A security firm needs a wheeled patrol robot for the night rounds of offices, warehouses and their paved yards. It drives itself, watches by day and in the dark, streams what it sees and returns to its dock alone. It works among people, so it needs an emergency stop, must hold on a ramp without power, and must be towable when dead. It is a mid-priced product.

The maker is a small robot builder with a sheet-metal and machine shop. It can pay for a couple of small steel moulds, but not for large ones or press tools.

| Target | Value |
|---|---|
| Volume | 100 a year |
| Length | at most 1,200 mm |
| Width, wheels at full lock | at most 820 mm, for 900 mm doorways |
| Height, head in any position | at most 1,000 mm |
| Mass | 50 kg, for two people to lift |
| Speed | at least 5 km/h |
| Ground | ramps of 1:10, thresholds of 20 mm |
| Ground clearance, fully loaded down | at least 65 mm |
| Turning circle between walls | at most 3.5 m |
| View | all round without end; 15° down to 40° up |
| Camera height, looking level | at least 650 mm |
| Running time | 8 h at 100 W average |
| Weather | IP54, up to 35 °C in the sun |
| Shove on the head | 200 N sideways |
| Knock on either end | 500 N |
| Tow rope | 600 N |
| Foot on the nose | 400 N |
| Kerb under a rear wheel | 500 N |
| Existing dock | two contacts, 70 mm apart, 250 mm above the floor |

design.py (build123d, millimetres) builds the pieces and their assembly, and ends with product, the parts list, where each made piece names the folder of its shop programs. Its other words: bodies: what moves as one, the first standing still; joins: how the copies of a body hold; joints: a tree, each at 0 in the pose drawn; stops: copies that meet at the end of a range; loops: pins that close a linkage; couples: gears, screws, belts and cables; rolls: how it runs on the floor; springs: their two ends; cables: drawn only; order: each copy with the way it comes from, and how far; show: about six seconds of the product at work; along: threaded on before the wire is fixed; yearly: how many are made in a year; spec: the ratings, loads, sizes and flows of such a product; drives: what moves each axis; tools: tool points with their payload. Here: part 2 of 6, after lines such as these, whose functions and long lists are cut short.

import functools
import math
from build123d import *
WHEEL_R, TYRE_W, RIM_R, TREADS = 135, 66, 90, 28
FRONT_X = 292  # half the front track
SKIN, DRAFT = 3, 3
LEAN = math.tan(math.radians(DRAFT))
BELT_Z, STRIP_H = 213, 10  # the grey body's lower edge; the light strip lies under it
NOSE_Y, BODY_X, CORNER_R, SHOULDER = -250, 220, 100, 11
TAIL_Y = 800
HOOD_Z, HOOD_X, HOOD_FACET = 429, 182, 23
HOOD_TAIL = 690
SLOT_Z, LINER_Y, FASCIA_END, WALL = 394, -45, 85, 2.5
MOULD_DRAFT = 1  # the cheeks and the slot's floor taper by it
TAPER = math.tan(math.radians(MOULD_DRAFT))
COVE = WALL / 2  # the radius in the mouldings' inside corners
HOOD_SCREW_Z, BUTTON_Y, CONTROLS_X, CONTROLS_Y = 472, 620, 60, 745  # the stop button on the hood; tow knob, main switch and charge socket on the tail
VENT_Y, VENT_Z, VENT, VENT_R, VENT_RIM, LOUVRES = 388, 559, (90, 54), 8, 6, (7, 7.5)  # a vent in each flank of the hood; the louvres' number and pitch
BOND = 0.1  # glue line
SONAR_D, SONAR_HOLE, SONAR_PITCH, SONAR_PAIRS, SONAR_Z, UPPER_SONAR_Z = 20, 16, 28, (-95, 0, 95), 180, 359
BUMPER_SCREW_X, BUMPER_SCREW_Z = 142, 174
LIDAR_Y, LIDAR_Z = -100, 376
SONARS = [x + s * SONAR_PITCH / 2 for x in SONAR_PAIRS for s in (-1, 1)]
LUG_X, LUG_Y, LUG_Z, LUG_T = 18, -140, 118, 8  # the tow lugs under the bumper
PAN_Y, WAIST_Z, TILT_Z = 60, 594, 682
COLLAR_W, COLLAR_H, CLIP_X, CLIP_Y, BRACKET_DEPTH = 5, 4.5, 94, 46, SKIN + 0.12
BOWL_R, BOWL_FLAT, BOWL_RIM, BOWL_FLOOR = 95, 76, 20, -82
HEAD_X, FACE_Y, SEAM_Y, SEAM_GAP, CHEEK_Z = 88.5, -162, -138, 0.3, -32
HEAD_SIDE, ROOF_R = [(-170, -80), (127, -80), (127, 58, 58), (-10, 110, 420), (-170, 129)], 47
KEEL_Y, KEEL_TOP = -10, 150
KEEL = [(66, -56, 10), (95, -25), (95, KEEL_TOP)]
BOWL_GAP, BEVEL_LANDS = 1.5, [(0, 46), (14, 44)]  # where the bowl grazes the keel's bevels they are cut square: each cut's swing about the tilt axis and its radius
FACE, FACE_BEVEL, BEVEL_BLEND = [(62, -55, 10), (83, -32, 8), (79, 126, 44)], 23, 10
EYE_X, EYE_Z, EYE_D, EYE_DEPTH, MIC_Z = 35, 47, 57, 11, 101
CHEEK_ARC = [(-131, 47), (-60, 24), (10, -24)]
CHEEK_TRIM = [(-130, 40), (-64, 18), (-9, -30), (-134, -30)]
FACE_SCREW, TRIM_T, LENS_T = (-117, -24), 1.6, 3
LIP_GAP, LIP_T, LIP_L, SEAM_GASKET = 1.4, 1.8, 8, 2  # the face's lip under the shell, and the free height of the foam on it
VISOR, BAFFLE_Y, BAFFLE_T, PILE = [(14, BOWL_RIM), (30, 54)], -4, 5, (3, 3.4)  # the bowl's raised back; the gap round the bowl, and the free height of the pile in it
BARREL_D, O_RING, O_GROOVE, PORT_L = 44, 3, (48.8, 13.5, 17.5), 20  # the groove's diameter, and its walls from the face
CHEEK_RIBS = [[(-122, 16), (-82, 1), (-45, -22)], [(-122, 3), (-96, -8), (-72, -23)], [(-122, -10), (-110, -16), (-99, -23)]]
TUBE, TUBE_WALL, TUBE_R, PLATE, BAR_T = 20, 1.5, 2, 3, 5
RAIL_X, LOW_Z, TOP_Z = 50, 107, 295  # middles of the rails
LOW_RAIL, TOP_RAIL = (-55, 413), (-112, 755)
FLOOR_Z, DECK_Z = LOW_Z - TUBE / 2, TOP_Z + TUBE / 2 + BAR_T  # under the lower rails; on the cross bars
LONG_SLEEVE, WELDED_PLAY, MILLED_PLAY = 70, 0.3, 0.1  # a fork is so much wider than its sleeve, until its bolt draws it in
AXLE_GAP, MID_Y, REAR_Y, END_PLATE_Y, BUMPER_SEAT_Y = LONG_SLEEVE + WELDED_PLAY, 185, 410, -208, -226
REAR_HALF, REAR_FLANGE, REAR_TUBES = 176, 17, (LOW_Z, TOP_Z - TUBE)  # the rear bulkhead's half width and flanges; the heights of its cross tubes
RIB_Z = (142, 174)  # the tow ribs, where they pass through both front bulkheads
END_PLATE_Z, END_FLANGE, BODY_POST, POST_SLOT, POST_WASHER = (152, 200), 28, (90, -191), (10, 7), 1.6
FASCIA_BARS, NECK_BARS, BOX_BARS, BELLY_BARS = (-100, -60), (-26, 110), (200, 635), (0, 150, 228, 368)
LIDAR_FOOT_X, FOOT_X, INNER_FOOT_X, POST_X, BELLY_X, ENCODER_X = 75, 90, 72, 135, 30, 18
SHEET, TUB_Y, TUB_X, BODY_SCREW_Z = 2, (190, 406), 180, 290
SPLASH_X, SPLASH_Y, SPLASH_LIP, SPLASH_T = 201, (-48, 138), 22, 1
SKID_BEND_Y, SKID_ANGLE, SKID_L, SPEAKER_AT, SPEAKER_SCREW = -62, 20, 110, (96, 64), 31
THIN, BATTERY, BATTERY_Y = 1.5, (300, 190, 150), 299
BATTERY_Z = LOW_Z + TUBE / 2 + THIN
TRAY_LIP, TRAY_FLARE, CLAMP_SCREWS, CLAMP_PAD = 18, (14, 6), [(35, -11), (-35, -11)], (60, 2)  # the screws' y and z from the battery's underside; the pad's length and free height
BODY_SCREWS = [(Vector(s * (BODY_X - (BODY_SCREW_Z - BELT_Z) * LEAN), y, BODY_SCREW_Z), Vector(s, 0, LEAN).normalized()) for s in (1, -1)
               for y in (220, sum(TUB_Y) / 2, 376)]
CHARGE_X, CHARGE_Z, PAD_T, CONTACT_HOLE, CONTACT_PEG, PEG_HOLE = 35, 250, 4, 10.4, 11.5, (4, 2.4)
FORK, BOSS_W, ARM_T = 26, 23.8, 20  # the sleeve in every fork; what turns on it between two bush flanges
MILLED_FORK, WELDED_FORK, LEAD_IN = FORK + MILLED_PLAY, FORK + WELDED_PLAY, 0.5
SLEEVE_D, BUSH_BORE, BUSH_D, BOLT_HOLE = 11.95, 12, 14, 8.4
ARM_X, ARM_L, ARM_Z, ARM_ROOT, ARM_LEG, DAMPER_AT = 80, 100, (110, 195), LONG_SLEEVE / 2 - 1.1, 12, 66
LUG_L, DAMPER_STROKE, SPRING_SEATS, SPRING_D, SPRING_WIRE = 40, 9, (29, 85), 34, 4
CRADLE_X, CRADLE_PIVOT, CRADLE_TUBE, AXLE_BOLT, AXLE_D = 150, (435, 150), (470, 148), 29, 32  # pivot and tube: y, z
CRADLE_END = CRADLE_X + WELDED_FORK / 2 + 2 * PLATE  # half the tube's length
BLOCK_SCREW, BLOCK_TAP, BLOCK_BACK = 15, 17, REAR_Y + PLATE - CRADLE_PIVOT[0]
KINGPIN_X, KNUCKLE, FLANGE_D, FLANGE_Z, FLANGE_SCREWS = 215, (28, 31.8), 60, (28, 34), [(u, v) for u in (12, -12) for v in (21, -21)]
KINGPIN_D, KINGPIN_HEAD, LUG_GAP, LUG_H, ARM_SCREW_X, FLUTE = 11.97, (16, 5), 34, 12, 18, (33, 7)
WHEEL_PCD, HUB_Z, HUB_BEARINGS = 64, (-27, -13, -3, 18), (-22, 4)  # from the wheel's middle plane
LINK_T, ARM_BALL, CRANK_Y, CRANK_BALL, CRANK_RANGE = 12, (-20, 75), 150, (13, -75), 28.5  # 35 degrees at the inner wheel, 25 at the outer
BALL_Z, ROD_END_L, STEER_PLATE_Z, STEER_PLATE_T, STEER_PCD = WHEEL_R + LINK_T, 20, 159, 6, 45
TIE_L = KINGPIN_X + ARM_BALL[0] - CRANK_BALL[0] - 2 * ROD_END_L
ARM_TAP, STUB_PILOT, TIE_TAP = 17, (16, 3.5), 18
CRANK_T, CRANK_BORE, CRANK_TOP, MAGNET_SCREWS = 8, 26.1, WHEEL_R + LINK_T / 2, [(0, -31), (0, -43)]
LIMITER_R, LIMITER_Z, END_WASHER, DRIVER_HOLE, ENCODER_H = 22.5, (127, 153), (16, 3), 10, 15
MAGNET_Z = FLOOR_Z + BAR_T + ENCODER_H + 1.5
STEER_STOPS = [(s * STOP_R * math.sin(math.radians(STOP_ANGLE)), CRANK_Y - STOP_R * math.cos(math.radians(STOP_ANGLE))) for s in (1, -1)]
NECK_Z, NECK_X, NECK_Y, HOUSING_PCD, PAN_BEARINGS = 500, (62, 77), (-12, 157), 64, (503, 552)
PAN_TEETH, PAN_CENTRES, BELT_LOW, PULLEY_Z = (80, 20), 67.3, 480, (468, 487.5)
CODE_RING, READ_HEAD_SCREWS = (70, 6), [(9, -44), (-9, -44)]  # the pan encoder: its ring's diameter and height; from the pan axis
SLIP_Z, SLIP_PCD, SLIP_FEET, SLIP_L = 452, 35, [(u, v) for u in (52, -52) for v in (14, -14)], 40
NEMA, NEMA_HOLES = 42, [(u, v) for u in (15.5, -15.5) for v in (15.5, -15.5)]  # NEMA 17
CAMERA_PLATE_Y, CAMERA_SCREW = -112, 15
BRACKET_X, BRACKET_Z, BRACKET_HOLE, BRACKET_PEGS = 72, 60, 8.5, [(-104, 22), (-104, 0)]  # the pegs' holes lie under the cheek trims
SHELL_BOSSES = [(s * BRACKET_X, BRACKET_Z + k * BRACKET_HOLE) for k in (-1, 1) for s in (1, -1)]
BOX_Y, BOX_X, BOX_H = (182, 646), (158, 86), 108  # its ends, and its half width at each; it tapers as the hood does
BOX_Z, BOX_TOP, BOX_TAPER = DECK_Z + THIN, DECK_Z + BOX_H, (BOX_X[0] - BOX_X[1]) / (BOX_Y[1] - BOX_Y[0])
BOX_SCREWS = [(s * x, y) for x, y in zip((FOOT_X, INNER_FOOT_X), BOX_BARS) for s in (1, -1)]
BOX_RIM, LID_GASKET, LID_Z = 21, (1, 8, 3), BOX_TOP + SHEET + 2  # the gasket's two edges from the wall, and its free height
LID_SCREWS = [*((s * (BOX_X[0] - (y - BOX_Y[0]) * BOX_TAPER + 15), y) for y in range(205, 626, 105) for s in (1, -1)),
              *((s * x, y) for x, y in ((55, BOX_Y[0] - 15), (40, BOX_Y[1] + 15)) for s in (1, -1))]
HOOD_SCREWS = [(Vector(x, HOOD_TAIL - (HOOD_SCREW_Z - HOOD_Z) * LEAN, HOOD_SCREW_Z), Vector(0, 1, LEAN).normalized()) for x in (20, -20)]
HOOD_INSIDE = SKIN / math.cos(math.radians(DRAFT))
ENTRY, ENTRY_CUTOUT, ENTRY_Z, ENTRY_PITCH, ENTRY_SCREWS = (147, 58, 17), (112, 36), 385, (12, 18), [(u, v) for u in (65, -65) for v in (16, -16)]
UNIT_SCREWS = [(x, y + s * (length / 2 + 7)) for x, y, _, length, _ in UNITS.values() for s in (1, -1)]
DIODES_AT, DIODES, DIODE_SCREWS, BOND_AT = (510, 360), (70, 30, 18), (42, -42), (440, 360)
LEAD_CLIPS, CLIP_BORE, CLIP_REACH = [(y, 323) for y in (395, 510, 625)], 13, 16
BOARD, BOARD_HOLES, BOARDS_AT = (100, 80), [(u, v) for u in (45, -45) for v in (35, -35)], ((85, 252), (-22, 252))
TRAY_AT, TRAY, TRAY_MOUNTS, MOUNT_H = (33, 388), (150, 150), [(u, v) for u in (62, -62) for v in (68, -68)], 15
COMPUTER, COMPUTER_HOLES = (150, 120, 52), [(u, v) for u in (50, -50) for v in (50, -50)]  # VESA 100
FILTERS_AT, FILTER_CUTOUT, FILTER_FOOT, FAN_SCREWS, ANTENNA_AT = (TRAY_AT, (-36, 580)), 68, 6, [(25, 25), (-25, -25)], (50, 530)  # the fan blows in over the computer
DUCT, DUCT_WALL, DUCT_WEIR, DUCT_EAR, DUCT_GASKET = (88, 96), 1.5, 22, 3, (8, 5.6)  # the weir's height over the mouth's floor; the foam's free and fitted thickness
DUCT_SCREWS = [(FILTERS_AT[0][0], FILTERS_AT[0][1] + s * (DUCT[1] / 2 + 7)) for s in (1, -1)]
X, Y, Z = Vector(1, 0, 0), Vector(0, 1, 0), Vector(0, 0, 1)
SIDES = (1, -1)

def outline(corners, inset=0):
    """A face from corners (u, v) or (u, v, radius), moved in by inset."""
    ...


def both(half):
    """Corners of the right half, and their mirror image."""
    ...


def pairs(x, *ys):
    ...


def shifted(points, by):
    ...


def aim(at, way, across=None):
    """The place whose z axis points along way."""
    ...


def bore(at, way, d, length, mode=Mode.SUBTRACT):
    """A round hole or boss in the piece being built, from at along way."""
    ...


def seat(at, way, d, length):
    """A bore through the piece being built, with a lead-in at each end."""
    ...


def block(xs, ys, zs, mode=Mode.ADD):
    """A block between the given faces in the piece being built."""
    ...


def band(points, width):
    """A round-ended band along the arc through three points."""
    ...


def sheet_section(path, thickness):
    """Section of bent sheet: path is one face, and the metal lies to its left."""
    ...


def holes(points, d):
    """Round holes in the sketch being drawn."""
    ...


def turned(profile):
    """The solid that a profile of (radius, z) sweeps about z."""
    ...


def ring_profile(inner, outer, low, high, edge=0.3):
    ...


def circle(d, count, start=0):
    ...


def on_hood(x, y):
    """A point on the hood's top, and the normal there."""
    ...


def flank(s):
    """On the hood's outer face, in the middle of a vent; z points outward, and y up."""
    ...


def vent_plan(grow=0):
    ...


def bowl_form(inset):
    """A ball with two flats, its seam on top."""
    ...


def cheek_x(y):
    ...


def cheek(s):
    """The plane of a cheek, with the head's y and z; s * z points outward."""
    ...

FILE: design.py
@functools.cache
def head_form(wall):
    """The head as a solid, wall inside its outer face: a wedge with flat cheeks, a bevelled keel and a narrower face."""
    with BuildPart() as p:
        with BuildSketch(Plane.YZ):
            add(outline(HEAD_SIDE, wall))
        extrude(amount=100, both=True)
        with BuildSketch():
            add(outline(both([(cheek_x(y), y) for y in (-200, 150)]), wall))
        extrude(amount=150, both=True, mode=Mode.INTERSECT)
        fillet([e for e in p.edges() if abs(e.center().X) > 1 and e.center().Y > FACE_Y and e.center().Z > -70], ROOF_R - wall)
        with BuildPart(mode=Mode.INTERSECT):
            keel = Plane.XZ.offset(-KEEL_Y) * outline(both(KEEL), wall)
            extrude(keel, amount=200, dir=-Y)
            revolve(keel, Axis((0, KEEL_Y, KEEL_TOP + 1), X), 90)
            block((-95, 95), (-200, 150), (60, 170))
        with BuildPart(mode=Mode.INTERSECT):
            with BuildSketch(Plane.XZ.offset(-FACE_Y - wall)):
                add(outline(both(FACE), wall * 0.75))
            extrude(amount=-290, taper=-FACE_BEVEL)
    return p.part


def nose_region(gap):
    """What lies before the seam, and the chin under the cheeks."""
    with BuildPart() as p:
        with BuildSketch(Plane.YZ):
            Polygon((-200, -120), (gap, -120), (gap, CHEEK_Z + gap), (SEAM_Y + gap, CHEEK_Z + gap - SEAM_Y * TAPER), (SEAM_Y + gap, 200), (-200, 200), align=None)
        extrude(amount=130, both=True)
    return p.part


def neck_room():
    """Room for the bowl, and for the cone when the head looks up.."""
    (x0, z0, _), (x1, z1), _ = KEEL
    flat = BOWL_FLAT + BOWL_GAP
    with BuildPart() as p:
        for swing, r in BEVEL_LANDS:  # these leave a land of 1.5 in place of a feather edge
            for s in SIDES:
                way = Vector(s * (z1 - z0), 0, x0 - x1).normalized().rotate(Axis.X, swing)
                bore(way * (BOWL_R - 15), way, 2 * r, 15, Mode.ADD)
        block((-flat, flat), (-100, 100), (-100, 0), Mode.INTERSECT)
        add(bowl_form(-BOWL_GAP))
        split(bisect_by=Plane.XY.offset(-10), keep=Keep.BOTTOM)
        with BuildSketch(Plane.XZ):
            add(outline(both([(77, -120), (59, -11, 25)])))
        extrude(amount=-160, taper=MOULD_DRAFT)
    return p.part


def head_room():
    """The hollow of the head, coved where the keel meets the cheeks and the back."""
    with BuildPart() as p:
        add(head_form(WALL))
        fillet(p.edges().sort_by_distance((0, HEAD_SIDE[1][0], -5))[0], COVE)  # runs on round the back and along both cheeks
    return p.part


@functools.cache
def head_skin():
    with BuildPart() as p:
        add(head_form(0))
        fillet([e for e in p.edges() if FACE_Y + 1 < e.center().Y < SEAM_Y and e.center().Z > CHEEK_Z + 2 and e.bounding_box().size.Y < 20 and e.bounding_box().size.Z > 8],
               BEVEL_BLEND)  # where the face's bevel runs into the cheeks and the roof
        add([head_room(), neck_room()], mode=Mode.SUBTRACT)
    return p.part


def cheek_windows():
    with BuildPart() as p:
        with BuildSketch(Plane.YZ):
            add(band(CHEEK_ARC, 8.4))
        extrude(amount=130, both=True)
    return p.part


CHEEK_HOLES = [(FACE_SCREW, 3.4), *((peg, 4) for peg in BRACKET_PEGS)]


def make_head_shell():
    """Roof, cheeks and back of the head, moulded from the rear."""
    with BuildPart() as p:
        add(head_skin())
        add([nose_region(SEAM_GAP), cheek_windows()], mode=Mode.SUBTRACT)
        for s in SIDES:
            for at, d in CHEEK_HOLES:
                add(cheek(s) * Pos(*at) * Cylinder(d / 2, 8, mode=Mode.PRIVATE), mode=Mode.SUBTRACT)
    return p.part


def make_shell_bracket():
    """Bonded inside the left cheek, where two pegs locate it."""
    front, (y, low) = CAMERA_PLATE_Y + PLATE, BRACKET_PEGS[1]
    wall = lambda at: cheek_x(at) - WALL - BOND
    with BuildPart() as p:
        with BuildSketch(Plane.XY.offset(BRACKET_Z)):
            ys = (front, CAMERA_PLATE_Y + 16)
            Polygon(*[(BRACKET_X - 5, v) for v in ys[::-1]], *[(wall(v), v) for v in ys], align=None)
        extrude(amount=BRACKET_HOLE + 5, both=True)
        with BuildSketch(Plane.XY.offset(low - 5)):
            ys = (front, 2 * y - front)
            Polygon(*[(BOWL_FLAT + 4, v) for v in ys[::-1]], *[(wall(v), v) for v in ys], align=None)
        extrude(amount=BRACKET_Z - low)
        block((wall(y) - 2, HEAD_X), (front, 0), (BRACKET_PEGS[0][1] + 9, BRACKET_Z - BRACKET_HOLE - 5), Mode.SUBTRACT)  # bridges the light strip
        for peg in BRACKET_PEGS:
            add(cheek(1) * Pos(*peg, -WALL) * turned([(0, -1), (1.9, -1), (1.9, 1.7), (1.4, 2.2), (0, 2.2)]))
        for x, z in SHELL_BOSSES[::2]:
            bore((x, front, z), Y, 4, 9)
    return p.part


def make_shell_bracket_right():
    with BuildPart() as p:
        add(make_shell_bracket())
        mirror(about=Plane.YZ, mode=Mode.REPLACE)
    return p.part


def behind_axis(outside, inside):
    """What lies between two bodies, in a slab through the tilt axis and behind it."""
    with BuildPart() as p:
        add(outside)
        block((-100, 100), (BAFFLE_Y, 150), (-BAFFLE_T / 2, BAFFLE_T / 2), Mode.INTERSECT)
        add(inside, mode=Mode.SUBTRACT)
    return p.part


def make_neck_baffle():
    """Bonded into the back of the head's shell."""
    return behind_axis(head_form(WALL + BOND), bowl_form(-PILE[0]))


def make_neck_wiper():
    """Pile strip on the baffle's edge."""
    return behind_axis(bowl_form(-PILE[0]), bowl_form(PILE[1] - PILE[0]))


def make_chin():
    """Closes the head under the cheeks, before the bowl; it is bonded to the face."""
    with BuildPart() as p:
        add(head_skin() & nose_region(0))
        split(bisect_by=Plane.XZ.offset(-SEAM_Y - BOND), keep=Keep.BOTTOM)
    return p.part


def seam_band(outer, inner, front, back):
    """A band between two depths under the head's skin, over the roof and down both cheeks; front and back are from the seam."""
    with BuildPart() as p:
        add(head_form(outer))
        add(head_form(inner), mode=Mode.SUBTRACT)
        block((-100, 100), (SEAM_Y + front, SEAM_Y + back), (FACE_SCREW[1] + 7, 150), Mode.INTERSECT)
    return p.part


def make_seam_gasket():
    """Stuck on the face's lip."""
    return seam_band(WALL + LIP_GAP - SEAM_GASKET, WALL + LIP_GAP, LIP_L - 6.5, LIP_L - 0.5)


def make_head_face():
    """The face, with two lens ports and the microphone's hole. An O-ring in each port seals the camera's barrel, and a lip reaches under the shell."""
    port, (groove, a, b) = BARREL_D / 2 + 0.3, O_GROOVE
    with BuildPart() as p:
        add(head_skin())
        split(bisect_by=Plane.XZ.offset(-SEAM_Y))
        fillet(p.faces().sort_by(Axis.Y)[0].outer_wire().edges(), 3)
        for s in SIDES:
            with BuildSketch(Plane.XY.offset(EYE_Z)):
                with Locations((s * EYE_X, FACE_Y)):
                    Polygon((0, 0), (EYE_D / 2 + 2, 0), (EYE_D / 2 + 2, 3), (27, 8), (27, PORT_L), (0, PORT_L), align=None)
            revolve(axis=Axis((s * EYE_X, 0, EYE_Z), Y))
            with BuildSketch(Plane.XY.offset(EYE_Z)):
                with Locations((s * EYE_X, FACE_Y)):
                    add(outline([(0, -1), (EYE_D / 2, -1), (EYE_D / 2, 0.5), (EYE_D / 2 - 2.5, 2.5), (EYE_D / 2 - 3, 5), (port, EYE_DEPTH), (port, a),
                                 (groove / 2, a), (groove / 2, b), (port, b), (port, PORT_L - 1), (port + 1, PORT_L), (0, PORT_L)]))
            revolve(axis=Axis((s * EYE_X, 0, EYE_Z), Y), mode=Mode.SUBTRACT)
            # tongue for the screw through the cheek
            y, z = FACE_SCREW
            add(cheek(s) * Pos((y + FACE_Y + 18) / 2, z, -s * (WALL + 3.15)) * Box(y - FACE_Y - 6, 11, 5.7, mode=Mode.PRIVATE))
            block((s * (HEAD_X - WALL - 6), s * (HEAD_X - WALL - 3)), (FACE_Y + 2, FACE_Y + 13), (z - 4, z + 5.5))
            add(cheek(s) * Pos(y, z, -s * 6) * Cylinder(2, 12, mode=Mode.PRIVATE), mode=Mode.SUBTRACT)
        for outer, back in ((WALL + LIP_GAP - SEAM_GASKET, 0), (WALL + LIP_GAP, LIP_L)):
            add(seam_band(outer, WALL + LIP_GAP + LIP_T, -3, back))
        bore((0, FACE_Y, MIC_Z + 14), Y, 1.5, 1.2)
        bore((0, FACE_Y + 1, MIC_Z), Y, 14, 7, Mode.ADD)
        bore((0, FACE_Y + 3, MIC_Z), Y, 10, 6)
        with Locations(aim((0, FACE_Y, MIC_Z), -Y)):
            CounterSinkHole(2, 5, 6, 120)
    return p.part


def make_cheek_lens():
    """Light strip of a cheek, cut from opal sheet."""
    with BuildPart() as p:
        with BuildSketch():
            add(band(CHEEK_ARC, 8.2))
        extrude(amount=LENS_T)
    return p.part


def make_cheek_trim():
    """Silver triangle with three ribs and the hole for the face's screw, on the left cheek; the cheek is the plane z = 0."""
    a, b, c, d = CHEEK_TRIM
    with BuildPart() as p:
        with BuildSketch() as s:
            with BuildLine():
                ThreePointArc(a, b, c)
                Polyline(c, d, a)
            make_face()
            fillet(s.vertices(), 1.5)
            holes([FACE_SCREW], 3.4)
        extrude(amount=TRIM_T)
        with BuildSketch(Plane.XY.offset(TRIM_T)):
            for rib in CHEEK_RIBS:
                add(band(rib, 2.6))
        extrude(amount=1)
    return p.part


def make_cheek_trim_right():
    with BuildPart() as p:
        add(make_cheek_trim())
        mirror(about=Plane.XZ, mode=Mode.REPLACE)
    return p.part


def make_tyre():
    """Scooter tyre with a centre rib and swept grooves; its axis is z."""
    half, lip = TYRE_W / 2, TYRE_W / 2 - 9
    with BuildPart() as carcass:
        with BuildSketch(Plane.XZ):
            with BuildLine():
                crown = ThreePointArc((WHEEL_R - 14, 4.5 - half), (WHEEL_R, 0), (WHEEL_R - 14, half - 4.5), mode=Mode.PRIVATE)
                add([crown.edge().trim(0, 0.46), crown.edge().trim(0.54, 1)])
                Line(crown @ 0.46, crown @ 0.54)
                for s in SIDES:
                    ThreePointArc((WHEEL_R - 14, s * (half - 4.5)), (RIM_R + 17, s * half), (RIM_R, s * (lip + 3.3)))
                Polyline((RIM_R, lip + 3.3), (RIM_R - 6, lip), (RIM_R - 6, -lip), (RIM_R, -lip - 3.3))
            make_face()
        revolve(axis=Axis.Z)
    with BuildPart() as core:  # the grooves' floor
        with BuildSketch(Plane.XZ):
            with Locations((crown.arc_center.X, 0)):
                Circle(crown.radius - 2.5)
            Rectangle(400, TYRE_W - 3, mode=Mode.INTERSECT)
        revolve(axis=Axis.Z)
    grooves = []
    for s in SIDES:
        with BuildPart() as groove:
            with BuildSketch(Plane.YZ.offset(WHEEL_R - 22)):
                add(band([(-22, s * 4.5), (-1, s * 11), (15, s * 27)], 2.2))
                add(band([(-9, s * 17), (-3.5, s * 21), (0, s * 26.5)], 1.6))
            extrude(amount=24)
            add(Rot(0, 0, 180) * core.part, mode=Mode.SUBTRACT)
        grooves += [Rot(0, 0, 360 / TREADS * (k + (s > 0) / 2)) * cut for k in range(TREADS) for cut in groove.solids()]
    with BuildPart() as p:
        add(carcass.part)
        add(grooves, mode=Mode.SUBTRACT)
    return p.part


def make_rim():
    """Cast six-spoke rim; z points outward, and the disc's inner face lies on the hub's flange."""
    lip = TYRE_W / 2 - 9
    with BuildPart() as p:
        with BuildSketch(Plane.XZ):
            add(outline([(22.1, -3), (42, -3), (RIM_R - 9, 9), (RIM_R - 9, -lip - 3), (RIM_R - 6, -lip - 3), (RIM_R, -lip - 5.5), (RIM_R, -lip - 3.3), (RIM_R - 6, -lip),
                         (RIM_R - 6, lip),
                         (RIM_R, lip + 3.3), (RIM_R, lip + 5.5), (RIM_R - 6, lip + 3), (RIM_R - 9, lip + 3), (RIM_R - 11, 17), (40, 3), (22.1, 3)]))
        revolve(axis=Axis.Z)
        with BuildSketch(Plane.XY.offset(-10)):
            with PolarLocations(0, 6):
                add(outline([(44, -12, 5), (74, -27, 5), (80, 0, 70), (74, 27, 5), (44, 12, 5)]))
        extrude(amount=40, mode=Mode.SUBTRACT)
        with Locations((0, 0, 3)), PolarLocations(WHEEL_PCD / 2, 4):
            Hole(3.3, 10)
    return p.part


# ================================================================ frame and trays
def square_tube(length):
    with BuildPart() as p:
        with BuildSketch():
            RectangleRounded(TUBE, TUBE, TUBE_R)
            RectangleRounded(TUBE - 2 * TUBE_WALL, TUBE - 2 * TUBE_WALL, TUBE_R - TUBE_WALL, mode=Mode.SUBTRACT)
        extrude(amount=length)
    return p.part


def make_lower_rail():
    return square_tube(LOW_RAIL[1] - LOW_RAIL[0])


def make_upper_rail():
    return square_tube(TOP_RAIL[1] - TOP_RAIL[0])


def make_cradle_tube():
    return square_tube(2 * CRADLE_END)


def make_cross_tube():
    """Two of them lie behind the rear bulkhead, and carry the cradle's pivots and dampers to the rails."""
    return square_tube(2 * REAR_HALF - 4 * PLATE - 2)


def rail_notches():
    with BuildSketch() as s:
        with Locations(*pairs(RAIL_X, LOW_Z - 5, TOP_Z + 5)):
            RectangleRounded(TUBE + 0.3, TUBE + 10, 1)
    return s.sketch


def make_bulkhead():
    """Two carry the wishbones' pivots between them, and the tow ribs; the third closes the battery bay."""
    with BuildPart() as p:
        with BuildSketch():
            add(outline(both([(ARM_X + 14, FLOOR_Z, 8), (ARM_X + 14, 215, 20), (72, 260, 20), (72, TOP_Z + TUBE / 2, 3)])))
            add(rail_notches(), mode=Mode.SUBTRACT)
            add(outline(both([(58, 190, 12), (60, 222, 12), (50, 274, 8)])), mode=Mode.SUBTRACT)
            holes(pairs(ARM_X, *ARM_Z), BOLT_HOLE)
            with Locations(*pairs(LUG_X, sum(RIB_Z) / 2)):
                Rectangle(LUG_T + 0.3, RIB_Z[1] - RIB_Z[0] + 0.3, mode=Mode.SUBTRACT)
            with Locations(*pairs(50, 155)):
                RectangleRounded(30, 42, 10, mode=Mode.SUBTRACT)
            with Locations((0, 119)):
                RectangleRounded(50, 20, 8, mode=Mode.SUBTRACT)
        extrude(amount=PLATE)
    return p.part


def make_rear_bulkhead():
    """Its flanges carry the pivot blocks' pull to the cross tubes. y is the height, and z points to the tail."""
    low, high = REAR_TUBES[0] + TUBE / 2 - 2, REAR_TUBES[1] - TUBE / 2 + 2
    with BuildPart() as p:
        with BuildSketch(Plane.XZ.offset(-FLOOR_Z)):
            add(sheet_section([(-REAR_HALF, REAR_FLANGE), (-REAR_HALF, 0, 2 * PLATE), (REAR_HALF, 0, 2 * PLATE), (REAR_HALF, REAR_FLANGE)], PLATE))
        extrude(amount=FLOOR_Z - TOP_Z + TUBE / 2)
        with BuildSketch():
            add(outline(both([(76, high), (70, TOP_Z + TUBE / 2, 3)])))
        extrude(amount=PLATE)
        with BuildSketch():
            add(rail_notches())
            add(outline(both([(30, low, 6), (42, low + 24, 10), (42, high, 10)])))
            for s in SIDES:
                add(outline([(s * 70, low, 6), (s * 128, low, 12), (s * 128, 190, 20), (s * 146, high, 10), (s * 58, high, 10), (s * 58, low + 24, 10)]))
            with Locations(*pairs(CRADLE_X, *(CRADLE_PIVOT[1] + s * BLOCK_SCREW for s in SIDES))):
                Circle(3.3)
        extrude(amount=PLATE, mode=Mode.SUBTRACT)
    return p.part


def make_bumper_plate():
    """An angle behind each bumper; the body's posts stand on its flange. y is the height, and z points inboard."""
    low, top = END_PLATE_Z
    with BuildPart() as p:
        with BuildSketch(Plane.YZ):
            add(sheet_section([(low, 0), (top, 0, 2 * PLATE), (top, END_FLANGE)], PLATE))
        extrude(amount=BUMPER_SCREW_X + 12, both=True)
        with BuildSketch():
            with Locations(*pairs(SONARS[-1], SONAR_Z - 3)):
                SlotOverall(30, 16)
            with Locations(*pairs(BUMPER_SCREW_X, BUMPER_SCREW_Z)):
                Circle(2.7)
        extrude(amount=PLATE, mode=Mode.SUBTRACT)
        with BuildSketch(Plane.XZ.offset(-top)):
            with Locations(*pairs(BODY_POST[0], BODY_POST[1] - END_PLATE_Y)):
                SlotOverall(*POST_SLOT, rotation=90)
        extrude(amount=PLATE, mode=Mode.SUBTRACT)
    return p.part


def make_tail_rib():
    """Hangs the rear bumper plate from an upper rail; drawn in y and z."""
    back, (low, top) = NOSE_Y + TAIL_Y - END_PLATE_Y - PLATE, END_PLATE_Z
    throat, rail = back - END_FLANGE + 1, TOP_Z + TUBE / 2 - 4
    with BuildPart() as p:
        with BuildSketch():
            add(outline([(back - 55, rail, 3), (back - 55, low + 4, 15), (back, low + 4), (back, top - 8), (throat, top - 8, 3), (throat, 240, 20),
                         (back - 5, rail - 16, 5), (back - 5, rail, 3)]))
        extrude(amount=PLATE)
    return p.part


def make_tow_rib():
    """Carries the front bumper plate from both front bulkheads; its ear is the tow lug that shows under the bumper."""
    front, back, (low, top) = END_PLATE_Y + PLATE, AXLE_GAP / 2 + PLATE, RIB_Z
    with BuildPart() as p:
        with BuildSketch():
            add(outline([(front, 154), (LUG_Y - 22, low, 8), (LUG_Y - 13, 103, 11), (LUG_Y + 13, 103, 11), (LUG_Y + 24, low, 12), (back, low), (back, top),
                         (LUG_Y, top, 100), (front, 180)]))
            holes([(LUG_Y, LUG_Z)], 13)
        extrude(amount=LUG_T)
    return p.part


def lug(length):
    with BuildPart() as p:
        with BuildSketch():
            add(outline([(0, -8), (length + 12, -12, 10), (length + 12, 12, 10), (0, 8)]))
            holes([(length, 0)], BOLT_HOLE)
        extrude(amount=PLATE)
    return p.part


def make_damper_lug():
    return lug(LUG_L)


def make_rear_damper_lug():
    """Stands on the upper cross tube."""
    return lug(LUG_L - TUBE)


def make_cross_bar():
    """Lies on the upper rails, and carries the fascia and the lidar."""
    with BuildPart() as p:
        with BuildSketch():
            RectangleRounded(2 * POST_X + 16, 16, 4)
            holes(pairs(LIDAR_FOOT_X, 0), 5)
            holes(pairs(POST_X, 0), 4.5)
        extrude(amount=BAR_T)
    return p.part


def make_deck_bar():
    """Lies on the upper rails, and carries the neck or the box."""
    with BuildPart() as p:
        with BuildSketch():
            RectangleRounded(2 * FOOT_X + 16, 16, 4)
            holes(pairs(FOOT_X, 0) + pairs(INNER_FOOT_X, 0), 5)
        extrude(amount=BAR_T)
    return p.part


def make_belly_bar():
    with BuildPart() as p:
        with BuildSketch():
            Rectangle(2 * RAIL_X - TUBE, 22)
            holes(pairs(BELLY_X, 0), 5)
            holes(pairs(ENCODER_X, 0), 3.4)
            holes([(0, 0)], DRIVER_HOLE)  # for the limiter's end screw
        extrude(amount=BAR_T)
    return p.part


def make_steering_plate():
    with BuildPart() as p:
        with BuildSketch():
            add(outline(both([(34, AXLE_GAP / 2 + PLATE), (48, 120, 30), (34, MID_Y)])))
            add(outline(both([(25, 48, 8), (31, 90, 8), (22, 118, 8)])), mode=Mode.SUBTRACT)
            holes([(0, CRANK_Y)], 32.2)
            holes([(u, CRANK_Y + v) for u, v in circle(STEER_PCD, 4, 45)], 5.5)
            holes(STEER_STOPS, BOLT_HOLE)
        extrude(amount=STEER_PLATE_T)
    return p.part


def make_battery_tray():
    """The pack slides in between flared lips, up to a tab; a flange at the door's end takes the clamp. z = 0 is the pack's underside."""
    x, y, (run, flare) = BATTERY[0] / 2, BATTERY[1] / 2 + 0.5 + THIN, TRAY_FLARE
    lip = 2 * run - x  # where the lips begin
    with BuildPart() as p:
        with BuildSketch(Plane.YZ.offset(lip)):
            add(sheet_section([(-y, TRAY_LIP), (-y, -THIN, 2 * THIN), (y, -THIN, 2 * THIN), (y, TRAY_LIP)], THIN))
        extrude(amount=x - run - lip)
        with BuildSketch(Plane.XY.offset(2 * THIN)):
            for s in SIDES:
                add(sheet_section([(lip, s * y), (lip - 6, s * y, 2 * THIN), (lip - 6 - run, s * (y + flare))][::s], THIN))
        extrude(amount=TRAY_LIP - 2 * THIN)
        with BuildSketch(Plane.XZ):
            add(sheet_section([(-x - THIN, -TRAY_LIP), (-x - THIN, 0, 2 * THIN), (x, 0, THIN), (x, TRAY_LIP)][::-1], THIN))
        extrude(amount=50, both=True)
        with BuildSketch():
            RectangleRounded(60, 100, 12)
            with Locations(*pairs(90, 0)):
                RectangleRounded(44, 150, 12)
        extrude(amount=-THIN, mode=Mode.SUBTRACT)
        for v, z in CLAMP_SCREWS:
            bore((-x, v, z), -X, 6.4, THIN)
    return p.part


def make_battery_clamp():
    """Screwed to the tray's flange, it presses the pack against the tab through a rubber pad; drawn in y and z."""
    with BuildPart() as p:
        with BuildSketch():
            add(outline(both([(46, -TRAY_LIP, 4), (46, 0, 10), (CLAMP_PAD[0] / 2 + 4, 30, 4)])))
            holes(CLAMP_SCREWS, 5.5)
        extrude(amount=PLATE)
    return p.part


def make_battery_guide():
    """Bonded under an upper rail, 0.5 over the pack, so that it can't jump out of its tray. z = 0 is its top."""
    depth = TOP_Z - TUBE / 2 - BATTERY_Z - BATTERY[2] - 0.5
    with BuildPart() as p:
        with BuildSketch(Plane.XZ):
            add(outline(both([(5, -depth), (9, 6 - depth), (9, -BOND)])))
            add(outline(both([(4, 3 - depth), (6, -3)])), mode=Mode.SUBTRACT)
        extrude(amount=40, both=True)
    return p.part


def make_belly_tub():
    """Two halves close the battery bay, and the body is screwed to their walls. A half drops to the floor and slides out while the robot stands on its wheels."""
    wall = lambda z: BODY_X - SKIN / math.cos(math.radians(DRAFT)) - (z - BELT_Z) * LEAN
    low, top = FLOOR_Z - SHEET, BODY_SCREW_Z + 11
    with BuildPart() as p:
        with BuildSketch(Plane.XZ.offset(-TUB_Y[0])):
            add(sheet_section([(1, low), (TUB_X, low, 2 * SHEET + 1), (wall(200), 200, 2 * SHEET + 1), (wall(top), top)], SHEET))
        extrude(amount=TUB_Y[0] - TUB_Y[1])
        for y in BELLY_BARS[2:]:
            bore((BELLY_X, y, FLOOR_Z), -Z, 5.5, SHEET)
        for at, way in BODY_SCREWS[:3]:
            bore(at, -way, 6.4, 10)
    return p.part


SKID_RAMP = Plane((0, SKID_BEND_Y, FLOOR_Z - SHEET), x_dir=-X,
                  z_dir=(0, math.sin(math.radians(SKID_ANGLE)), math.cos(math.radians(SKID_ANGLE))))  # its underside; y runs forward


def make_skid_plate():
    """Shields the steering; the loudspeaker sits in its ramp."""
    tip = SKID_RAMP.from_local_coords((0, SKID_L, 0))
    with BuildPart() as p:
        with BuildSketch(Plane.YZ):
            add(sheet_section([(tip.Y, tip.Z), (SKID_BEND_Y, FLOOR_Z - SHEET, 2 * SHEET + 1), (TUB_Y[0] - 1, FLOOR_Z - SHEET)], SHEET))
        extrude(amount=62, both=True)
        with BuildSketch(SKID_RAMP):
            add(outline(both([(62, 14), (138, 36, 12), (138, SKID_L - 14, 12), (62, SKID_L)])))
        extrude(amount=SHEET)
        with BuildSketch(SKID_RAMP):
            with Locations(*pairs(LUG_X, SKID_L)):
                RectangleRounded(LUG_T + 2, 114, 2)
            with Locations(SPEAKER_AT):
                Circle(21)
                with Locations(*pairs(SPEAKER_SCREW, 0)):
                    Circle(2.1)
        extrude(amount=SHEET, mode=Mode.SUBTRACT)
        for x, y in pairs(BELLY_X, *BELLY_BARS[:2]):
            bore((x, y, FLOOR_Z), -Z, 5.5, SHEET)
        for x, y in pairs(ENCODER_X, CRANK_Y):
            bore((x, y, FLOOR_Z), -Z, 7.5, SHEET)
    return p.part

def make_splash_deck():
    """Clamped under the neck's legs, it reaches from arch to arch, and keeps the front tyres' spray from the pan drive; its lips stand inside the body's walls."""
    front, back = SPLASH_Y
    with BuildPart() as p:
        with BuildSketch(Plane.XZ.offset(-back)):
            add(sheet_section([(-SPLASH_X, SPLASH_LIP), (-SPLASH_X, 0, 2 * SPLASH_T), (SPLASH_X, 0, 2 * SPLASH_T), (SPLASH_X, SPLASH_LIP)], SPLASH_T))
        extrude(amount=back - front)
        for x, y in pairs(FOOT_X, *NECK_BARS):
            bore((x, y, 0), Z, 5.5, SPLASH_T)
    return p.part


def hat_section(top_x, foot_x, toe_x, top):
    """A hat of bent sheet that stands on a cross bar."""
    half = [(top_x, top, 2 * SHEET), (foot_x, DECK_Z + SHEET, SHEET), (toe_x, DECK_Z + SHEET)]
    return sheet_section([*half[::-1], *[(-c[0], *c[1:]) for c in half]], SHEET)


def make_lidar_bracket():
    with BuildPart() as p:
        with BuildSketch(Plane.XZ.offset(-LIDAR_Y)):
            add(hat_section(30, 44, LIDAR_FOOT_X + 10, LIDAR_Z))
        extrude(amount=18, both=True)
        for s in SIDES:
            bore((s * LIDAR_FOOT_X, LIDAR_Y, DECK_Z), Z, 5.5, SHEET)
            bore((s * 16, LIDAR_Y, LIDAR_Z), -Z, 3.4, SHEET)
        bore((0, LIDAR_Y, LIDAR_Z), -Z, 14, SHEET)
    return p.part


def make_neck_leg():
    """Two of them stand on the deck bars, and are welded under the neck plate."""
    middle, foot = sum(NECK_BARS) / 2, (NECK_BARS[1] - NECK_BARS[0]) / 2 + 12
    low, high = Vector(NECK_X[1], middle, DECK_Z + SPLASH_T + SHEET), Vector(NECK_X[0], middle, NECK_Z - PLATE)
    with BuildPart() as p:
        with BuildSketch(Plane.XZ.offset(-middle)):
            add(sheet_section([(FOOT_X + 12, low.Z), (low.X, low.Z, SHEET), (high.X, high.Z)], SHEET))
        extrude(amount=foot, both=True)
        with BuildSketch(Plane(low, x_dir=Y, z_dir=Y.cross(high - low))):
            with Locations((0, 88)):
                RectangleRounded(66, 110, 20)
            for s in SIDES:
                add(outline([(s * foot, 20), (s * (middle - NECK_Y[0]), 190), (s * foot, 190)]))
        extrude(amount=4, both=True, mode=Mode.SUBTRACT)
        for y in NECK_BARS:
            bore((FOOT_X, y, DECK_Z + SPLASH_T), Z, 5.5, SHEET)
    return p.part


def make_neck_plate():
    """Carries the pan housing, the encoder's read head, the slip ring's bracket and the stepper, and the hood on its wings."""
    x, wing = NECK_X[0] + 3, CLIP_X + 11
    with BuildPart() as p:
        with BuildSketch():
            add(outline(both([(x, NECK_Y[0], 2), (x, CLIP_Y - 26, 12), (wing, CLIP_Y - 18, 3), (wing, CLIP_Y, 3), (x, CLIP_Y + 8, 12), (x, NECK_Y[1], 2)])))
            holes([(0, PAN_Y)], 52.3)
            for points, d in ((circle(HOUSING_PCD, 4, 45), 4.5), (READ_HEAD_SCREWS, 3.4), (SLIP_FEET, 3)):
                holes(shifted(points, (0, PAN_Y)), d)
            with Locations((0, PAN_Y + PAN_CENTRES)):  # slots set the belt's tension
                SlotCenterToCenter(3, 22.5, rotation=90, mode=Mode.SUBTRACT)
                with Locations(*NEMA_HOLES):
                    SlotCenterToCenter(3, 3.4, rotation=90, mode=Mode.SUBTRACT)
        extrude(amount=PLATE)
    return p.part


def make_hood_bracket():
    """Stands on a wing of the neck plate, and takes a clip's screw. The origin is on the hood's face at that screw, and z is its normal."""
    point, normal = on_hood(0, CLIP_Y)
    y, z = -15, -BRACKET_DEPTH
    drop = point.Z - y * normal.Y + z * normal.Z - NECK_Z
    with BuildPart() as p:
        with BuildSketch(Plane.YZ):
            add(sheet_section([(10, z), (y, z, 2 * SHEET + 1), (y + drop * normal.Y, z - drop * normal.Z)], SHEET))
        extrude(amount=9, both=True)
        bore((0, 0, 0), -Z, 4.2, 10)
    return p.part


def make_slip_ring_bracket():
    """Hangs under the neck plate, about the pan axis."""
    top = NECK_Z - PLATE
    half = [(44, SLIP_Z - SHEET, 2 * SHEET), (44, top - SHEET, SHEET), (SLIP_FEET[0][0] + 7, top - SHEET)]
    with BuildPart() as p:
        with BuildSketch(Plane.XZ):
            add(sheet_section([*[(-c[0], *c[1:]) for c in half[::-1]], *half], SHEET))
        extrude(amount=23, both=True)
        bore((0, 0, SLIP_Z), -Z, 22.4, SHEET)
        for points, z in ((circle(SLIP_PCD, 3), SLIP_Z), (SLIP_FEET, top)):
            for u, v in points:
                bore((u, v, z), -Z, 3.4, SHEET)
    return p.part


def box_wall(y, z):
    """On the outer face of the box's right wall; z points inboard, and y up."""
    return aim(((y - BOX_Y[0]) * BOX_TAPER - BOX_X[0], y, z), (1, -BOX_TAPER, 0), (BOX_TAPER, 1, 0))


def wall_holes():
    return [*((box_wall(*DIODES_AT) * Pos(u, 0, 0), 5.4) for u in DIODE_SCREWS), *((box_wall(*clip), 5.4) for clip in LEAD_CLIPS), (box_wall(*BOND_AT), 6.4)]


def make_electronics_box():
    """Floor and side walls of the closed aluminium box; its ends and its rim are TIG-welded on all round."""
    r, (front, back) = 2 * THIN, (BOX_Y[0] + THIN, BOX_Y[1] - THIN)
    edge = [Vector(BOX_X[0] - (y - BOX_Y[0]) * BOX_TAPER - r * math.hypot(1, BOX_TAPER), y, DECK_Z) for y in (front, back)]  # where a wall's bend begins
    with BuildPart() as p:
        with BuildSketch(Plane(edge[0], x_dir=(1, BOX_TAPER, 0), z_dir=edge[0] - edge[1])):
            add(sheet_section([(-1, 0), (r, 0, r), (r, BOX_H)], THIN))
        extrude(amount=0.5 - (edge[1] - edge[0]).length)
        block((0, 200), (front, back), (DECK_Z, BOX_TOP), Mode.INTERSECT)
        mirror(about=Plane.YZ)
        with BuildSketch(Plane.XY.offset(DECK_Z)):
            add(outline(both([(corner.X, corner.Y) for corner in edge])))
        extrude(amount=THIN)
        for points, d in ((BOX_SCREWS, 5.5), (BOX_NUTS, 5.4), (STANDOFFS, 4.2)):
            for u, v in points:
                bore((u, v, DECK_Z), Z, d, THIN)
        for place, d in wall_holes():
            add(place * Cylinder(d / 2, 4 * THIN, mode=Mode.PRIVATE), mode=Mode.SUBTRACT)
    return p.part


def box_end(half):
    """An end wall, with the cut-out for its entry frame; y is the height."""
    with BuildPart() as p:
        with BuildSketch():
            add(outline(both([(half, DECK_Z, 2 * THIN), (half, BOX_TOP)])))
            with Locations((0, ENTRY_Z)):
                RectangleRounded(*ENTRY_CUTOUT, 2, mode=Mode.SUBTRACT)
            holes(shifted(ENTRY_SCREWS, (0, ENTRY_Z)), 5.4)
        extrude(amount=THIN)
    return p.part


def make_box_front():
    return box_end(BOX_X[0])


def make_box_back():
    return box_end(BOX_X[1])


def box_plan(grow):
    return outline(both([(x, y, 14) for x, y in zip(BOX_X, BOX_Y)]), -grow)


def make_box_rim():
    """The lid's seat; the hood's tail is screwed to its tongue."""
    tail = lambda z: HOOD_TAIL - HOOD_INSIDE - (z - HOOD_Z) * LEAN
    with BuildPart() as p:
        with BuildSketch(Plane.XY.offset(BOX_TOP)):
            add(box_plan(BOX_RIM))
            add(box_plan(-THIN), mode=Mode.SUBTRACT)
            holes(LID_SCREWS, 5.4)
        extrude(amount=SHEET)
        with BuildSketch(Plane.YZ):
            add(sheet_section([(BOX_Y[1] + 10, BOX_TOP), (tail(BOX_TOP), BOX_TOP, 2 * SHEET + 1), (tail(HOOD_SCREW_Z + 10), HOOD_SCREW_Z + 10)], SHEET))
        extrude(amount=30, both=True)
        for at, way in HOOD_SCREWS:
            bore(at, -way, 5.4, 10)
    return p.part


def make_lid_gasket():
    """The rim's nuts stand 2 high under the lid, so that it is squeezed by a third."""
    with BuildPart() as p:
        with BuildSketch():
            add(box_plan(LID_GASKET[1]))
            add(box_plan(LID_GASKET[0]), mode=Mode.SUBTRACT)
        extrude(amount=LID_GASKET[2])
    return p.part


def make_box_lid():
    with BuildPart() as p:
        with BuildSketch():
            add(box_plan(BOX_RIM))
            with Locations(*FILTERS_AT):
                RectangleRounded(FILTER_CUTOUT, FILTER_CUTOUT, 2, mode=Mode.SUBTRACT)
            holes(LID_SCREWS, 4.5)
            holes([ANTENNA_AT], 16.2)
            holes(DUCT_SCREWS, 5.4)
        extrude(amount=THIN)
    return p.part


def duct_form(wall):
    """A stack over the intake filter, and an arm whose floor falls toward the hood's left flank; wall inside the outer face."""
    (x, y), (a, b), low = FILTERS_AT[0], DUCT, VENT_Z - VENT[1] / 2 - 2
    mouth, inner, foot = flank(1).position.X, x + a / 2, LID_Z + THIN - 2 * wall
    far = (2 * mouth - inner, low - DUCT_WEIR)
    with BuildPart() as p:
        with BuildSketch(Plane.XZ.offset(-y)):
            add(outline([(x - a / 2, foot), (inner, foot), (inner, low + DUCT_WEIR, 4), far, (far[0], low + VENT[1] + 4), (x - a / 2, low + VENT[1] + 4, 50)], wall))
        extrude(amount=b / 2 - wall, both=True)
    return p.part


def make_intake_duct():
    """Brings outside air from the left vent to the fan's filter. What rain passes the louvres can't climb its floor, and drips out on the lid."""
    mouth, foot = Plane(flank(1)).offset(-SKIN - DUCT_GASKET[1]), LID_Z + THIN
    with BuildPart() as p:
        add(duct_form(0))
        split(bisect_by=mouth, keep=Keep.BOTTOM)
        with BuildSketch(mouth):
            add(vent_plan(DUCT_GASKET[0] + 2))
        extrude(amount=-2)
        with BuildSketch(Plane.XY.offset(foot)):
            with Locations(FILTERS_AT[0]):
                SlotCenterToCenter(math.dist(*DUCT_SCREWS), 16, rotation=90)
            holes(DUCT_SCREWS, 4.5)
        extrude(amount=DUCT_EAR)
        add(duct_form(DUCT_WALL), mode=Mode.SUBTRACT)
        bore(mouth.from_local_coords((0, -VENT[1] / 2 - 4, -6)), Z, 4, 12)
    return p.part


def make_duct_gasket():
    """On the duct's mouth; the hood's flank squeezes it by 30 % as it comes down."""
    with BuildPart() as p:
        with BuildSketch():
            add(vent_plan(DUCT_GASKET[0] + 2))
            add(vent_plan(2), mode=Mode.SUBTRACT)
        extrude(amount=DUCT_GASKET[0])
    return p.part


BOX_NUTS = [*UNIT_SCREWS, *shifted(TRAY_MOUNTS, TRAY_AT)]
STANDOFFS = [at for middle in BOARDS_AT for at in shifted(BOARD_HOLES, middle)]


def make_computer_tray():
    with BuildPart() as p:
        with BuildSketch():
            RectangleRounded(*TRAY, 10)
            RectangleRounded(76, 76, 12, mode=Mode.SUBTRACT)
            holes(TRAY_MOUNTS + COMPUTER_HOLES, 4.5)
        extrude(amount=SHEET)
    return p.part


def make_charge_pad():
    """Insulating pad on the tail, with a wall between the two contacts and a peg that keeps each from turning."""
    with BuildPart() as p:
        with BuildSketch():
            RectangleRounded(2 * CHARGE_X + 52, 48, 12)
            holes(pairs(CHARGE_X, 0), CONTACT_HOLE)
        extrude(amount=PAD_T)
        block((-3, 3), (-20, 20), (PAD_T, PAD_T + 7))
        for x, y in pairs(CHARGE_X, CONTACT_PEG):
            bore((x, y, PAD_T), Z, 3.7, 2, Mode.ADD)
    return p.part


CONTACT = [(0, -22), (2.4, -22), (3, -21.4), (3, -PAD_T - SKIN), (5, -PAD_T - SKIN), (5, 0), (17, 0), (17, 3), (15, 5), (0, 5)]


def make_charge_contact():
    """Its shoulder passes through pad and skin, so that the nut clamps the lug and the washer on brass alone."""
    with BuildPart() as p:
        add(turned(CONTACT))
        bore((0, CONTACT_PEG, 0), Z, *PEG_HOLE)
    return p.part


# ================================================================ suspension and steering
def make_wishbone():
    """All four are alike."""
    root, gap, leg = ARM_ROOT, MILLED_FORK / 2, FORK / 2 + ARM_LEG
    half = [(-10, root, 2), (16, root, 10), (54, leg, 20), (ARM_L + 10, leg, 2), (ARM_L + 10, gap, 3), (DAMPER_AT - 19, gap, 6)]
    with BuildPart() as p:
        with BuildSketch():
            add(outline([*half, *[(u, -v, r) for u, v, r in half[::-1]]]))
            add(outline([(12, 24, 6), (39, 18, 6), (39, -18, 6), (12, -24, 6)]), mode=Mode.SUBTRACT)
        extrude(amount=ARM_T / 2, both=True)
        seat((0, -root, 0), Y, BUSH_D, 2 * root)
        for x in (DAMPER_AT, ARM_L):
            seat((x, -leg, 0), Y, BOLT_HOLE, 2 * leg)
    return p.part


UPRIGHT_PIVOTS = [(ARM_X + ARM_L - KINGPIN_X, z - WHEEL_R) for z in ARM_Z]


def make_upright():
    """Hangs between two wishbones, and holds the kingpin in its jaws."""
    (x, low), (_, high), jaw = *UPRIGHT_PIVOTS, LUG_GAP / 2
    with BuildPart() as p:
        with BuildSketch():
            add(outline([(x - 12, low - 12, 11), (x + 10, low - 12, 8), (x + 18, -jaw - LUG_H, 8), (11, -jaw - LUG_H, 2), (11, -jaw, 2), (-22, -jaw, 5.5),
                         (-22, jaw, 5.5), (11, jaw, 2),
                         (11, jaw + LUG_H, 2), (x + 12, jaw + LUG_H, 8), (x + 12, high + 12, 11), (x - 12, high + 12, 11)]))
        extrude(amount=BOSS_W / 2, both=True)
        for u, v in UPRIGHT_PIVOTS:
            seat((u, v, -BOSS_W / 2), Z, BUSH_D, BOSS_W)
        seat((0, -jaw - LUG_H, 0), Y, BUSH_BORE, 2 * (jaw + LUG_H))
        bore((0, -jaw - LUG_H / 2, 0), Z, 4, BOSS_W)  # a set screw keeps the kingpin from turning in the jaws
    return p.part


def make_knuckle():
    """Bright steel block with a round flange; z runs outward from the kingpin, and y along it."""
    with BuildPart() as p:
        with BuildSketch(Plane.XY.offset(-12)):
            RectangleRounded(*KNUCKLE, 1)
        extrude(amount=12 + FLANGE_Z[0])
        with BuildSketch(Plane.XY.offset(FLANGE_Z[0])):
            Circle(FLANGE_D / 2)
            holes(FLANGE_SCREWS, 5.5)
        extrude(amount=FLANGE_Z[1] - FLANGE_Z[0])
        bore((0, 0, FLANGE_Z[1]), -Z, *STUB_PILOT)  # seat for the stub axle's pilot
        seat((0, -KNUCKLE[1] / 2, 0), Y, BUSH_D, KNUCKLE[1])
        bore((0, 0, 0), -X, 6, 20)  # the nipple points forward, and feeds grease to the room between the bushes
        bore((-20, 0, ARM_SCREW_X), X, 6.6, 40)
    return p.part


HUB_AT = FRONT_X - KINGPIN_X
STUB = [(0, 31), (7.5, 31), (7.97, 31.5), (7.97, FLANGE_Z[1]), (28.5, FLANGE_Z[1]), (29, FLANGE_Z[1] + 0.5), (29, 45), (28, 46), (10, 46), (10, HUB_AT + HUB_BEARINGS[0]),
        (7.5, HUB_AT + HUB_BEARINGS[0]),
        (7.5, HUB_AT + 14), (7, HUB_AT + 14.5), (4.7, HUB_AT + 14.5), (4.7, HUB_AT + 17.3), (6, HUB_AT + 17.3), (6, HUB_AT + 33), (5, HUB_AT + 34), (0, HUB_AT + 34)]


def make_stub_axle():
    """Its flange is fluted between the screws."""
    with BuildPart() as p:
        add(turned(STUB))
        for u, v in FLANGE_SCREWS:
            bore((u, v, FLANGE_Z[1]), Z, 5, 12)
        for u, v in circle(2 * FLUTE[0], 4):
            bore((u, v, FLANGE_Z[1]), Z, 2 * FLUTE[1], 12)
    return p.part


KINGPIN_L = LUG_GAP + 2 * LUG_H
KINGPIN = [(0, -KINGPIN_HEAD[1]), (8, -KINGPIN_HEAD[1]), (9.5, 0.8 - KINGPIN_HEAD[1]), (9.5, 0), (KINGPIN_D / 2, 0), (KINGPIN_D / 2, KINGPIN_L - 0.5), (5.5, KINGPIN_L),
           (3.1, KINGPIN_L), (3.1, KINGPIN_L + 2.4), (4, KINGPIN_L + 2.4), (4, KINGPIN_L + 12), (3.2, KINGPIN_L + 12.8), (0, KINGPIN_L + 12.8)]


def kingpin_head():
    with BuildSketch() as s:
        RegularPolygon(KINGPIN_HEAD[0] / 2, 6, major_radius=False, rotation=30)
    return s.sketch


def make_kingpin():
    """Stainless, hardened and ground."""
    with BuildPart() as p:
        add(turned(KINGPIN))
        extrude(kingpin_head(), amount=2 * KINGPIN_L, both=True, mode=Mode.INTERSECT)
    return p.part


HUB_OUTSIDE = [(23.5, HUB_Z[0]), (24, HUB_Z[0] + 0.5), (24, HUB_Z[1]), (37.5, HUB_Z[1]), (38, HUB_Z[1] + 0.5), (38, HUB_Z[2] - 0.5), (37.5, HUB_Z[2]), (22, HUB_Z[2]),
               (22, HUB_Z[3] - 1), (21, HUB_Z[3])]
CAP_GROOVE = (21.4, 6, 9)  # the hub cap's bead snaps into it
HUB_SEAT = 34.98 / 2  # N7, for two 6202 bearings and a DIN 472 circlip
FRONT_HUB_BORE = [(15, HUB_Z[3]), (15, HUB_BEARINGS[1] + 11), (HUB_SEAT, HUB_BEARINGS[1] + 11), (HUB_SEAT, HUB_BEARINGS[0]), (18.5, HUB_BEARINGS[0]),
                  (18.5, HUB_BEARINGS[0] - 1.6), (HUB_SEAT, HUB_BEARINGS[0] - 1.6),
                  (HUB_SEAT, HUB_Z[0] + 0.5), (18, HUB_Z[0])]
REAR_HUB_BORE, HUB_KEY = [(8.5, HUB_Z[3]), (8.5, HUB_Z[0] + 0.5), (9, HUB_Z[0])], (10.8, 5)


def hub(inside):
    with BuildPart() as p:
        add(turned(HUB_OUTSIDE + inside))
        add(turned(ring_profile(2 * CAP_GROOVE[0], 50, *CAP_GROOVE[1:], 0)), mode=Mode.SUBTRACT)
        for u, v in circle(WHEEL_PCD, 4):
            bore((u, v, HUB_Z[1]), Z, 6, HUB_Z[2] - HUB_Z[1])
    return p.part


def make_front_hub():
    return hub(FRONT_HUB_BORE)


def make_rear_hub():
    """Keyed to a 17 mm half-shaft by a DIN 6885 key.."""
    with BuildPart() as p:
        add(hub(REAR_HUB_BORE))
        block((0, HUB_KEY[0]), (-HUB_KEY[1] / 2, HUB_KEY[1] / 2), (-40, 40), Mode.SUBTRACT)
    return p.part


RINGS = {"short sleeve": (8.2, SLEEVE_D, 0, FORK), "long sleeve": (8.2, SLEEVE_D, 0, LONG_SLEEVE), "hub spacer": (15.2, 20, 0, HUB_BEARINGS[1] - HUB_BEARINGS[0] - 11),
         "pan spacer": (30.2, 33.6, 0, PAN_BEARINGS[1] - PAN_BEARINGS[0] - 7), "encoder spacer": (30.2, 33.6, 0, PAN_BEARINGS[0] - PULLEY_Z[1] - CODE_RING[1])}


def make_short_sleeve():
    """A bolt clamps it in its fork, and the bushes turn on it.."""
    return turned(ring_profile(*RINGS["short sleeve"]))


def make_long_sleeve():
    return turned(ring_profile(*RINGS["long sleeve"]))


def make_hub_spacer():
    return turned(ring_profile(*RINGS["hub spacer"]))


def make_steering_arm():
    """Lies on the knuckle's back and against its flange."""
    (x, y), root = ARM_BALL, KNUCKLE[0] / 2
    with BuildPart() as p:
        with BuildSketch():
            add(outline([(8, root), (FLANGE_Z[0], root), (FLANGE_Z[0], 36, 14), (x + 1, y + 15, 9), (x - 15, y, 9), (8, 28, 14)]))
            holes([ARM_BALL], 6)
        extrude(amount=LINK_T / 2, both=True)
        bore((ARM_SCREW_X, root, 0), Y, 6, ARM_TAP)
    return p.part


def make_crank():
    """Clamped between the linings of a torque limiter, it slips at 25 N m when a wheel strikes a kerb. z = 0 is its top.."""
    x, y = CRANK_BALL
    with BuildPart() as p:
        with BuildSketch():
            add(outline(both([(x + 10, y - 10, 9), (x + 10, y + 8, 9), (12, y + 20, 8), (12, 0)])))
            Circle(LIMITER_R + 0.5)
            holes(pairs(x, y), 6)
            holes(MAGNET_SCREWS, 3)
        extrude(amount=-CRANK_T)
        seat((0, 0, 0), -Z, CRANK_BORE, CRANK_T)
    return p.part


def make_magnet_arm():
    """Reaches under the limiter, so that the encoder reads the crank, whether it has slipped or not.."""
    top, end = CRANK_TOP - CRANK_T, MAGNET_SCREWS[1][1]
    with BuildPart() as p:
        with BuildSketch(Plane.XY.offset(MAGNET_Z)):
            with Locations((0, end / 2)):
                SlotCenterToCenter(-end, 11, rotation=90)
        extrude(amount=top - MAGNET_Z)
        bore((0, 0, LIMITER_Z[0] - END_WASHER[1] - 0.7), Z, 2 * LIMITER_R + 3, 20)
        bore((0, 0, MAGNET_Z), Z, 6.2, 3)
        for u, v in MAGNET_SCREWS:
            bore((u, v, MAGNET_Z), Z, 3.4, 20)
    return p.part


def make_tie_rod():
    """Hexagon bar, tapped at both ends.."""
    with BuildPart() as p:
        with BuildSketch():
            RegularPolygon(5, 6, major_radius=False)
        extrude(amount=TIE_L)
        for z, way in ((0, Z), (TIE_L, -Z)):
            bore((0, 0, z), way, 6, TIE_TAP)
    return p.part


def make_pivot_block():
    """Bolted to the rear bulkhead."""
    with BuildPart() as p:
        with BuildSketch():
            add(outline([(BLOCK_BACK, -23, 1), (-2, -23, 5), (13, -8, 12), (13, 8, 12), (-2, 23, 5), (BLOCK_BACK, 23, 1)]))
        extrude(amount=BOSS_W / 2, both=True)
        seat((0, 0, -BOSS_W / 2), Z, BUSH_D, BOSS_W)
        for s in SIDES:
            bore((BLOCK_BACK, s * BLOCK_SCREW, 0), X, 6, BLOCK_TAP)
    return p.part
